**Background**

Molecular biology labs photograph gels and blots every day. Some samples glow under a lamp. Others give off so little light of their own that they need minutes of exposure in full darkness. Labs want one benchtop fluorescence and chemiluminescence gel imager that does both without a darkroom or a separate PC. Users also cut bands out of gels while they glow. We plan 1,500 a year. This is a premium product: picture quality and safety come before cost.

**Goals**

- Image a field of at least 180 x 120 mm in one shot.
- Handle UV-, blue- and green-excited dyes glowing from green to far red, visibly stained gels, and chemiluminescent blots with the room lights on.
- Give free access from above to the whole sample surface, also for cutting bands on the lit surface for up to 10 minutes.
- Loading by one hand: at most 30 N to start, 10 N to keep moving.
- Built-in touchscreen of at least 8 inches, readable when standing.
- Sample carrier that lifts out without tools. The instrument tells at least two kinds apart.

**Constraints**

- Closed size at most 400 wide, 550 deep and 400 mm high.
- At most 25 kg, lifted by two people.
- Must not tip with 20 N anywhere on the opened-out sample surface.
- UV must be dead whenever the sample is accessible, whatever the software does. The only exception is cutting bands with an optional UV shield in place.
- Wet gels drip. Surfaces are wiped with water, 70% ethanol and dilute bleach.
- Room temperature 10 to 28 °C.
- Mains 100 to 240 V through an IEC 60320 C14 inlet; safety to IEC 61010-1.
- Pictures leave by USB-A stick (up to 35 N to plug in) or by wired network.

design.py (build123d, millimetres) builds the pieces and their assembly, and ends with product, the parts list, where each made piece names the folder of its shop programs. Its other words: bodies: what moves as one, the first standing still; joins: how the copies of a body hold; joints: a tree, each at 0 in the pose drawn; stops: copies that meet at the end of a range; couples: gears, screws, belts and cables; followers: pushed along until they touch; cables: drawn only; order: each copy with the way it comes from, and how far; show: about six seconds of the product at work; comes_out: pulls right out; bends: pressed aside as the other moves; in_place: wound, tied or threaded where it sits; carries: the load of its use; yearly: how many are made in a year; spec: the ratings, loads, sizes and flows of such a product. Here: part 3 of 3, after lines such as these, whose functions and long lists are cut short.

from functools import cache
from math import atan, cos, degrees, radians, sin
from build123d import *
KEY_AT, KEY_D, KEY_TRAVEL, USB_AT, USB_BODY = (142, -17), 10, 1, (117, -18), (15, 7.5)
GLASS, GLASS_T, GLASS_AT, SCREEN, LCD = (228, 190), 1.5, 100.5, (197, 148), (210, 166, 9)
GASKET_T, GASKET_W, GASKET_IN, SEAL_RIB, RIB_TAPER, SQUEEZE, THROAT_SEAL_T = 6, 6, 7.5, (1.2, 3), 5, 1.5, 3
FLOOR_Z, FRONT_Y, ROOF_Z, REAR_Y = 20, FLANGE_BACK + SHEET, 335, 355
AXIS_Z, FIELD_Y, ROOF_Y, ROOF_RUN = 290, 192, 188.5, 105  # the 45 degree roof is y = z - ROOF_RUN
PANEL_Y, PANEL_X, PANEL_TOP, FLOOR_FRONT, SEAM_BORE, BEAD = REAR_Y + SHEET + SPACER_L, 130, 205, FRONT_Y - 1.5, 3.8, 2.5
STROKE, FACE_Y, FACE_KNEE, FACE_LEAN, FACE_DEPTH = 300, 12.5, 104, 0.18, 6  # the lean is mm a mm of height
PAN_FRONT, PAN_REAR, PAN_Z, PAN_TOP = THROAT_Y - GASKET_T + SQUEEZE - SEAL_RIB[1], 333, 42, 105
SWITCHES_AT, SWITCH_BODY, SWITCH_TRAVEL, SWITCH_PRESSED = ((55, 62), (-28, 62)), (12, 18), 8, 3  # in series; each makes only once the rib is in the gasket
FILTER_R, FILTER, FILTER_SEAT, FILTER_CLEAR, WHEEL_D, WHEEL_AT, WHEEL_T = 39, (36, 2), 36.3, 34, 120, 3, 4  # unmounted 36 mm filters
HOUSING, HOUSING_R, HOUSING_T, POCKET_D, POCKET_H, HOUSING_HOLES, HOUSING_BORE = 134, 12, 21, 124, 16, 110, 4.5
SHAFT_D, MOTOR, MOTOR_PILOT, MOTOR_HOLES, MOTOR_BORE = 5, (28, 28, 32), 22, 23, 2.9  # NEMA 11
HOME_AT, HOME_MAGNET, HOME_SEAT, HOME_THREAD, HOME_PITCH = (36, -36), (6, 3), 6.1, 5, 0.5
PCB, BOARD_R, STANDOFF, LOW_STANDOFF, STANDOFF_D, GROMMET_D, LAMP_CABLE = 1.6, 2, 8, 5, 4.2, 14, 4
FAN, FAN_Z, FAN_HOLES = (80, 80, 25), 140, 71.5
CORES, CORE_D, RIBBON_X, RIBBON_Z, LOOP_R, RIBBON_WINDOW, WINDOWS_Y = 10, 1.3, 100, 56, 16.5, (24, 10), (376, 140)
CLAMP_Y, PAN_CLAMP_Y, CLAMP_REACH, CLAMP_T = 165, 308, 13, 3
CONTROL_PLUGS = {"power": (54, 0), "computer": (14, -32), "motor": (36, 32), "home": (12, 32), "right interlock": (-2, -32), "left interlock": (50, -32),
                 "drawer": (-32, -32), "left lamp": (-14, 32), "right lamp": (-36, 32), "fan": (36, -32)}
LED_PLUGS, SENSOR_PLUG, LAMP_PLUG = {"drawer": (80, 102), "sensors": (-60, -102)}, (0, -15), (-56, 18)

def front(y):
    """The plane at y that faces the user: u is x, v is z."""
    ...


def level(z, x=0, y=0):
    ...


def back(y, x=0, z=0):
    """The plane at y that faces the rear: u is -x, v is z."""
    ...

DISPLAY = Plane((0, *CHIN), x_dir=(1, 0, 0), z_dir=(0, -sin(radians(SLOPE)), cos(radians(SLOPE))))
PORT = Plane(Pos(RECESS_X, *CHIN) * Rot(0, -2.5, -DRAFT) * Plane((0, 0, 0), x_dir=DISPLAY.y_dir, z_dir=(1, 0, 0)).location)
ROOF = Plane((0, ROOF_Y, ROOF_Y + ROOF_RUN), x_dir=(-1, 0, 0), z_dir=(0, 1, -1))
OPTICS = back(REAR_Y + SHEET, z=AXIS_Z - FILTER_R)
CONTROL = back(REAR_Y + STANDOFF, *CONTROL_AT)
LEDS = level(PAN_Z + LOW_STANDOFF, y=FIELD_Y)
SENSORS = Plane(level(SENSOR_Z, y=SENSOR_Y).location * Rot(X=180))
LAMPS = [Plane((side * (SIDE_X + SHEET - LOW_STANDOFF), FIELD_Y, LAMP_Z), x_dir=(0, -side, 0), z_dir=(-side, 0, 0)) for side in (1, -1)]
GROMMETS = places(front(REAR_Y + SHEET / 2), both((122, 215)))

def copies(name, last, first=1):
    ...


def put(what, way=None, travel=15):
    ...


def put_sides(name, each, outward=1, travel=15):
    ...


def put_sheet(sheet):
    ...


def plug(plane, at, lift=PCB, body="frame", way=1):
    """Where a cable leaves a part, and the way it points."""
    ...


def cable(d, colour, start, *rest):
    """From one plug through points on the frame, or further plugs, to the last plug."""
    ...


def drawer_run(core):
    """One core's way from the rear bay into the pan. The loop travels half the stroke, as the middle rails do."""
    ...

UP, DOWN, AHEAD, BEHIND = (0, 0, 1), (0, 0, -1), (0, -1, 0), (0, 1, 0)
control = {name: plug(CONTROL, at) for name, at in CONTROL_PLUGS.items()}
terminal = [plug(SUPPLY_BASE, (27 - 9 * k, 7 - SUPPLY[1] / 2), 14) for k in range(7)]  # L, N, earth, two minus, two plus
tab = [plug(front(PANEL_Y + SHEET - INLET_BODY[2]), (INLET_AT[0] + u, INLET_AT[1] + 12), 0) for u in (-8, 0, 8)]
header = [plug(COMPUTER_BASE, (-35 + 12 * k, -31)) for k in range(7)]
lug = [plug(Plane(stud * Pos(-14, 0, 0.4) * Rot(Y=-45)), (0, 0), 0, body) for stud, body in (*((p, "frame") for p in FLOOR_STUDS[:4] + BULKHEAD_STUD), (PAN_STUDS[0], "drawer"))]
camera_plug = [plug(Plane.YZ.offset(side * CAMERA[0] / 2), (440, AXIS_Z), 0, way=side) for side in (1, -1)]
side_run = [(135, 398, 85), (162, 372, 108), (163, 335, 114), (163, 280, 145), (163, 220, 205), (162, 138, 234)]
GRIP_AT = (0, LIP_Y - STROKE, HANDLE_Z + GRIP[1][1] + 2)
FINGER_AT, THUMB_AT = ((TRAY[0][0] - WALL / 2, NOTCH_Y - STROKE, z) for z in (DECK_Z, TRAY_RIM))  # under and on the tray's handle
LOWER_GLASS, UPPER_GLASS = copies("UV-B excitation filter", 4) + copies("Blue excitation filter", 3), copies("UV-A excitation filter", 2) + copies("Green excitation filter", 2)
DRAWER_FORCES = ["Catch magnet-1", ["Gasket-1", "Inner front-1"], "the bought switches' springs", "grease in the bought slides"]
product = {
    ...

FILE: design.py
    "cables": [
        cable(2.5, "brown", tab[0], (-105, 425, 68), terminal[0]),
        cable(2.5, "blue", tab[1], (-95, 420, 62), terminal[1]),
        cable(2.5, "#9acd32", tab[2], (-66, 428, 55), lug[0]),
        cable(2.5, "#9acd32", terminal[2], (-90, 405, 42), lug[1]),
        cable(2.5, "#9acd32", lug[3], (-6, 372, 36), lug[4]),
        cable(2.2, "black", terminal[3], (-75, 400, 75), (-20, 398, 128), control["power"]),
        cable(2.2, "red", terminal[5], (-60, 396, 75), (-20, 394, 122), control["power"]),
        cable(2.2, "black", terminal[4], (-60, 400, 50), (10, 400, 52), header[0]),
        cable(2.2, "red", terminal[6], (-50, 396, 48), (10, 396, 48), header[0]),
        cable(2.2, "black", terminal[3], (-112, 404, 110), (-78, 440, 250), camera_plug[1]),
        cable(2.2, "red", terminal[5], (-118, 404, 110), (-82, 440, 250), camera_plug[1]),
        cable(3, "grey", control["computer"], (40, 394, 75), header[1]),
        cable(4, "black", control["motor"], (12, 395, 174), (4, 400, 200), plug(level(AXIS_Z - FILTER_R - MOTOR[1] / 2, y=402), (0, 0), 0, way=-1)),
        cable(3, "black", control["home"], (30, 392, 176), (-20, 402, 190), plug(OPTICS, HOME_AT, HOUSING_T + 6)),
        *(cable(3, "black", control[f"{side} interlock"], over, plug(back(REAR_Y + 30), (-x, z), 0))
          for side, over, (x, z) in zip(("right", "left"), ((56, 400, 88), (-12, 400, 86)), SWITCHES_AT)),
        cable(2.5, "black", control["fan"], (15, 410, 100), plug(front(PANEL_Y - FAN[2]), (24, FAN_Z - 36), 0)),
        *(cable(LAMP_CABLE, "black", control[name], *over, (x, 378, z), ["frame", (x, REAR_Y, z), AHEAD], (x, 290, z), plug(lamp, LAMP_PLUG))
          for name, lamp, (x, _, z), over in zip(("right lamp", "left lamp"), LAMPS, (p.position for p in GROMMETS), ([(100, 385, 195)], [(40, 430, 178), (-80, 428, 205)]))),
        # The drawer's high-flex flat cable, 10 x 26 AWG; its first core earths the pan
        cable(CORE_D, "#9acd32", lug[2], (80, 380, 55), *drawer_run(0), ["drawer", (70, PAN_CLAMP_Y - STROKE - 10, PAN_Z + 20)], lug[5]),
        *(cable(CORE_D, "grey", plug(CONTROL, (CONTROL_PLUGS["drawer"][0] + 10 - 2 * k, CONTROL_PLUGS["drawer"][1])), *drawer_run(k),
                plug(LEDS, (LED_PLUGS["drawer"][0] - 10 + 2 * k, LED_PLUGS["drawer"][1]), body="drawer")) for k in range(1, CORES)),
        cable(4, "black", plug(LEDS, LED_PLUGS["sensors"], body="drawer"), plug(SENSORS, SENSOR_PLUG, body="drawer")),
        cable(5, "black", header[2], (70, 410, 80), (75, 440, 215), camera_plug[0]),
        *(cable(d, "black", header[3 + k], *((x, y, z + 9 * k) for x, y, z in side_run), (135, 112, 238 + 9 * k), end) for k, (d, end) in enumerate((
            (6, plug(DISPLAY, (60, 80), -GLASS_T - LCD[2], way=-1)), (4, plug(PORT, USB_AT, -18, way=-1)), (2.5, plug(PORT, KEY_AT, -16, way=-1))))),
    ],
    "order": [
        {"group": "floor", "steps": [
            *put_sheet("Chassis floor"), put([*copies("Computer standoff", 4), *copies("Earth stud", 4), "Clamp stud-1"], DOWN),
            put([*copies("Earth lug", 4), *copies("Drawer grommet", 2), "Cable clamp-1"], UP), put(copies("Earth nut", 4) + ["Clamp nut-1"], UP),
            put("Computer-1", UP, 190), put(copies("Computer screw", 4), UP), put("Mains inlet-1", BEHIND, 30), put(copies("Inlet screw", 2), BEHIND),
            put("Fan-1", AHEAD), put(copies("Fan screw, thread lock", 4), AHEAD, 35)]},
        put("@floor"),
        *(step for k, wall, inward in ((1, "Right wall", LAMPS[0].z_dir), (2, "Left wall", LAMPS[1].z_dir)) for step in (
            {"group": f"wall {k}", "steps": [
                *put_sheet(wall), put(copies("Lamp standoff", 2 * k, 2 * k - 1), -inward), put([f"{member} rail-{k}" for member in ("Outer", "Middle", "Inner")], inward),
                put(copies("Rail screw, thread lock", 3 * k, 3 * k - 2), inward, 25), put(f"Upper LED board-{k}", inward), put(copies("Lamp screw", 2 * k, 2 * k - 1), inward),
                put(copies("Upper filter seat", 4)[k - 1::2], inward), put(UPPER_GLASS[k - 1::2], inward)]},
            put(f"@wall {k}", UP, 200))),
        {"group": "wheel", "steps": [put("Filter wheel-1"), put(copies("Emission filter", 3) + ["Home magnet-1"], BEHIND)]},
        {"group": "filter changer", "steps": [
            put("Wheel housing-1"), put(["Stepper motor-1", "Stepper shaft-1"], BEHIND, 25), put(copies("Motor screw, thread lock", 4), AHEAD, 30), put(["Home sensor-1", "Lens seal-1"], BEHIND),
            put("Wheel hub-1", AHEAD, 20), {"put": ["Set screw, thread lock-1"], "path": [[-14, 0, 0], [0, -30, 0]]}, put("@wheel", AHEAD, 20), put(copies("Hub screw, thread lock", 3) + ["Housing seal-1"], AHEAD)]},
        {"group": "camera", "steps": [put("Camera bracket-1"), put("Camera-1", BEHIND), put(copies("Camera screw", 4), AHEAD), put("Lens-1", AHEAD, 55)]},
        {"group": "bulkhead", "steps": [
            *put_sheet("Bulkhead"), put([*copies("Control standoff", 4), "Earth stud-5", *copies("Lamp grommet", 2)], AHEAD), put("Earth lug-5", BEHIND), put("Earth nut-5", BEHIND),
            put(copies("Interlock switch", 2) + copies("Interlock plunger", 2), AHEAD, 35), put("Catch stud, thread lock-1", BEHIND), put("Catch magnet-1", AHEAD), put("Catch nut-1", BEHIND),
            put(["Power supply-1", "Control board-1"], BEHIND), put(copies("Supply screw", 2) + copies("Cover spacer", 4), BEHIND, 35),
            put(copies("Control screw", 4), BEHIND), put("@filter changer", BEHIND, 35), put("@camera", BEHIND, 50), put(copies("Housing screw", 4), BEHIND, 35)]},
        put("@bulkhead", UP, 330),
        put(copies("Bulkhead screw", 6), BEHIND),
        {"group": "hood", "steps": [
            *put_sheet("Chamber hood"), put("Mirror-1", ROOF.z_dir), put(copies("Mirror clip", 4), ROOF.z_dir), put(copies("Clip screw", 4), ROOF.z_dir)]},
        put("@hood", AHEAD, 600),
        put(copies("Hood screw", 6), -ROOF.z_dir), put(copies("Hood screw", 8, 7), UP), put(copies("Floor screw", 10), DOWN),
        {"put": ["Seam sealant-1"], "in_place": "poured"},  # each seam's bead is laid as its sheet goes on
        put("Base-1", DOWN, 25), put(copies("Front foot", 2) + copies("Rear foot", 2), DOWN), put(copies("Foot bush", 4), DOWN), put(copies("Foot screw", 4), DOWN, 25),
        *({"group": f"bracket {k}", "steps": [put(f"Shell bracket-{k}"), put(copies("Bracket nut", 2 * k, 2 * k - 1), AHEAD, 5)]} for k in (1, 2)),
        {"group": "shell", "steps": [
            put("Shell-1"), put("@bracket 1", (-1, 0, 0), 25), put("@bracket 2", (1, 0, 0), 25),
            put(["Display glass-1", "Display screen-1"], DISPLAY.z_dir), put(["Power switch-1", "Power key-1"], PORT.z_dir, 45),
            put("USB socket-1", PORT.z_dir, 45), put("Top panel-1", UP, 20)]},
        {"group": "throat", "steps": [put("Throat-1"), put("Throat seal-1", BEHIND), put("Gasket-1", AHEAD)]},
        put("@shell", AHEAD, 660), put("@throat", AHEAD, 280), put(copies("Throat screw", 4), AHEAD, 50), put(copies("Shell screw", 4), BEHIND),
        {"group": "front", "steps": [put("Drawer front-1"), put("Handle-1", BEHIND, 25), put("Inner front-1", BEHIND, 25), put(copies("Front screw", 6, 5), BEHIND)]},
        {"group": "deck", "steps": [put("Deck-1"), put("Window-1", UP, 25), put("Deck seal-1", AHEAD), put("Sensor board-1", DOWN, 25), put(copies("Sensor screw", 2), DOWN, 25)]},
        {"group": "drawer", "steps": [
            put("Drawer pan-1"), *put_sides("Pan nut", 5, -1), put("Pan nut-11", AHEAD), put([*copies("LED standoff", 12), "Earth stud-6", "Clamp stud-2"], DOWN),
            {"put": copies("Corner sealant", 4), "in_place": "poured"}, put(["Drawer grommet-3", "Catch strike, thread lock-1"], BEHIND),
            put(["Earth lug-6", "Cable clamp-2", *copies("Thermal pad", 4)], UP, 65), put(["Earth nut-6", "Clamp nut-2"], UP),
            put("@front", AHEAD), put(copies("Front screw", 4), BEHIND), put("Lower LED board-1", UP, 65), put(copies("LED screw", 12), UP),
            put(copies("Lower filter seat", 7), UP, 65), put(LOWER_GLASS, UP, 65), {"put": ["@deck"], "path": [[0, 3, 0], [0, 0, 80]]}, *put_sides("Deck screw", 2)]},
        put("@drawer", AHEAD, 280), *put_sides("Slide screw, thread lock", 3, travel=25),
        put("Rear cover-1", BEHIND, 170), put(copies("Cover screw", 6), BEHIND, 20),
        {"group": "tray", "steps": [put("Tray frame-1"), put("Tray pane-1", UP), {"put": ["Pane seal-1"], "in_place": "poured"}, put(copies("Code magnet", 2), DOWN)]},
        put("@tray", UP, 60),
    ],
    "show": [{"move": {"drawer": STROKE}, "seconds": 2}, {"move": {"filter wheel": 180}, "seconds": 1}, {"light": True, "seconds": 1}, {"move": {"drawer": 0}, "seconds": 2}],
    "carries": [{"on": ["Tray pane-1"], "newtons": 20}],
    "spec": {
        "size": [360, 480 + STROKE, 360], "grams": 21300, "volts": 230, "watts": 100, "range_c": [10, 28], "celsius": [10, 28],
        "mates": [["Camera-1", "C-mount female"], ["Lens-1", "C-mount male"]], "wetted": ["Tray frame-1", "Tray pane-1", "Pane seal-1"], "meets": ["water", "ethanol", "bleach"],
        "loads": [{"joint": "drawer", "newtons": 40}],
        "work": [{"drive": "drawer", "by": "hand", "out": "drawer", "travel": STROKE}],
        "acts": [
            {"act": "key press", "joint": "power key", "from": 0, "to": KEY_TRAVEL, "grip": "Power key-1", "at": PORT.from_local_coords((*KEY_AT, 1)), "hold": "Base-1",
             "by": ["the bought switch's spring"], "curve": [[0, 1], [0.6, 3], [0.8, 2], [KEY_TRAVEL, 4]], "source": "usual for such a switch"},
            {"act": "drawer open", "joint": "drawer", "from": STROKE, "to": 0, "grip": "Handle-1", "at": GRIP_AT, "hold": "Base-1", "by": DRAWER_FORCES,
             "curve": [[STROKE, 18], [STROKE - 0.5, 8], [STROKE - SQUEEZE, 6], [STROKE - 6, 4], [STROKE / 2, 4], [2, 5], [0, 8]], "source": "worked"},
            {"act": "lift", "joint": "tray", "from": 0, "to": 30, "grip": "Tray frame-1", "at": FINGER_AT, "hold": "Base-1", "by": ["weight"], "curve": [[0, 3.6], [30, 3.6]], "source": "worked"},
            {"act": "fit tray", "joint": "tray", "from": 30, "to": 0, "grip": "Tray frame-1", "at": THUMB_AT, "hold": "Base-1", "by": ["weight"], "curve": [[30, -3.6], [0, -3.6]], "source": "worked"},
            {"act": "drawer close", "joint": "drawer", "from": 0, "to": STROKE, "grip": "Handle-1", "at": GRIP_AT, "hold": "Base-1", "by": DRAWER_FORCES,
             "curve": [[0, 4], [STROKE / 2, 5], [STROKE - SWITCH_PRESSED - 1, 5], [STROKE - SWITCH_PRESSED, 7], [STROKE - SQUEEZE, 2], [STROKE, -10]], "source": "worked"},
            {"act": "plug in a USB stick", "mate": "USB-A plug", "from": 0, "to": 9, "grip": "USB socket-1", "at": PORT.from_local_coords(USB_AT), "hold": "Base-1",
             "by": ["the bought socket's springs"], "curve": [[0, 0], [4, 15], [9, 10]], "source": "usual for such a socket"},
        ],
    },
}
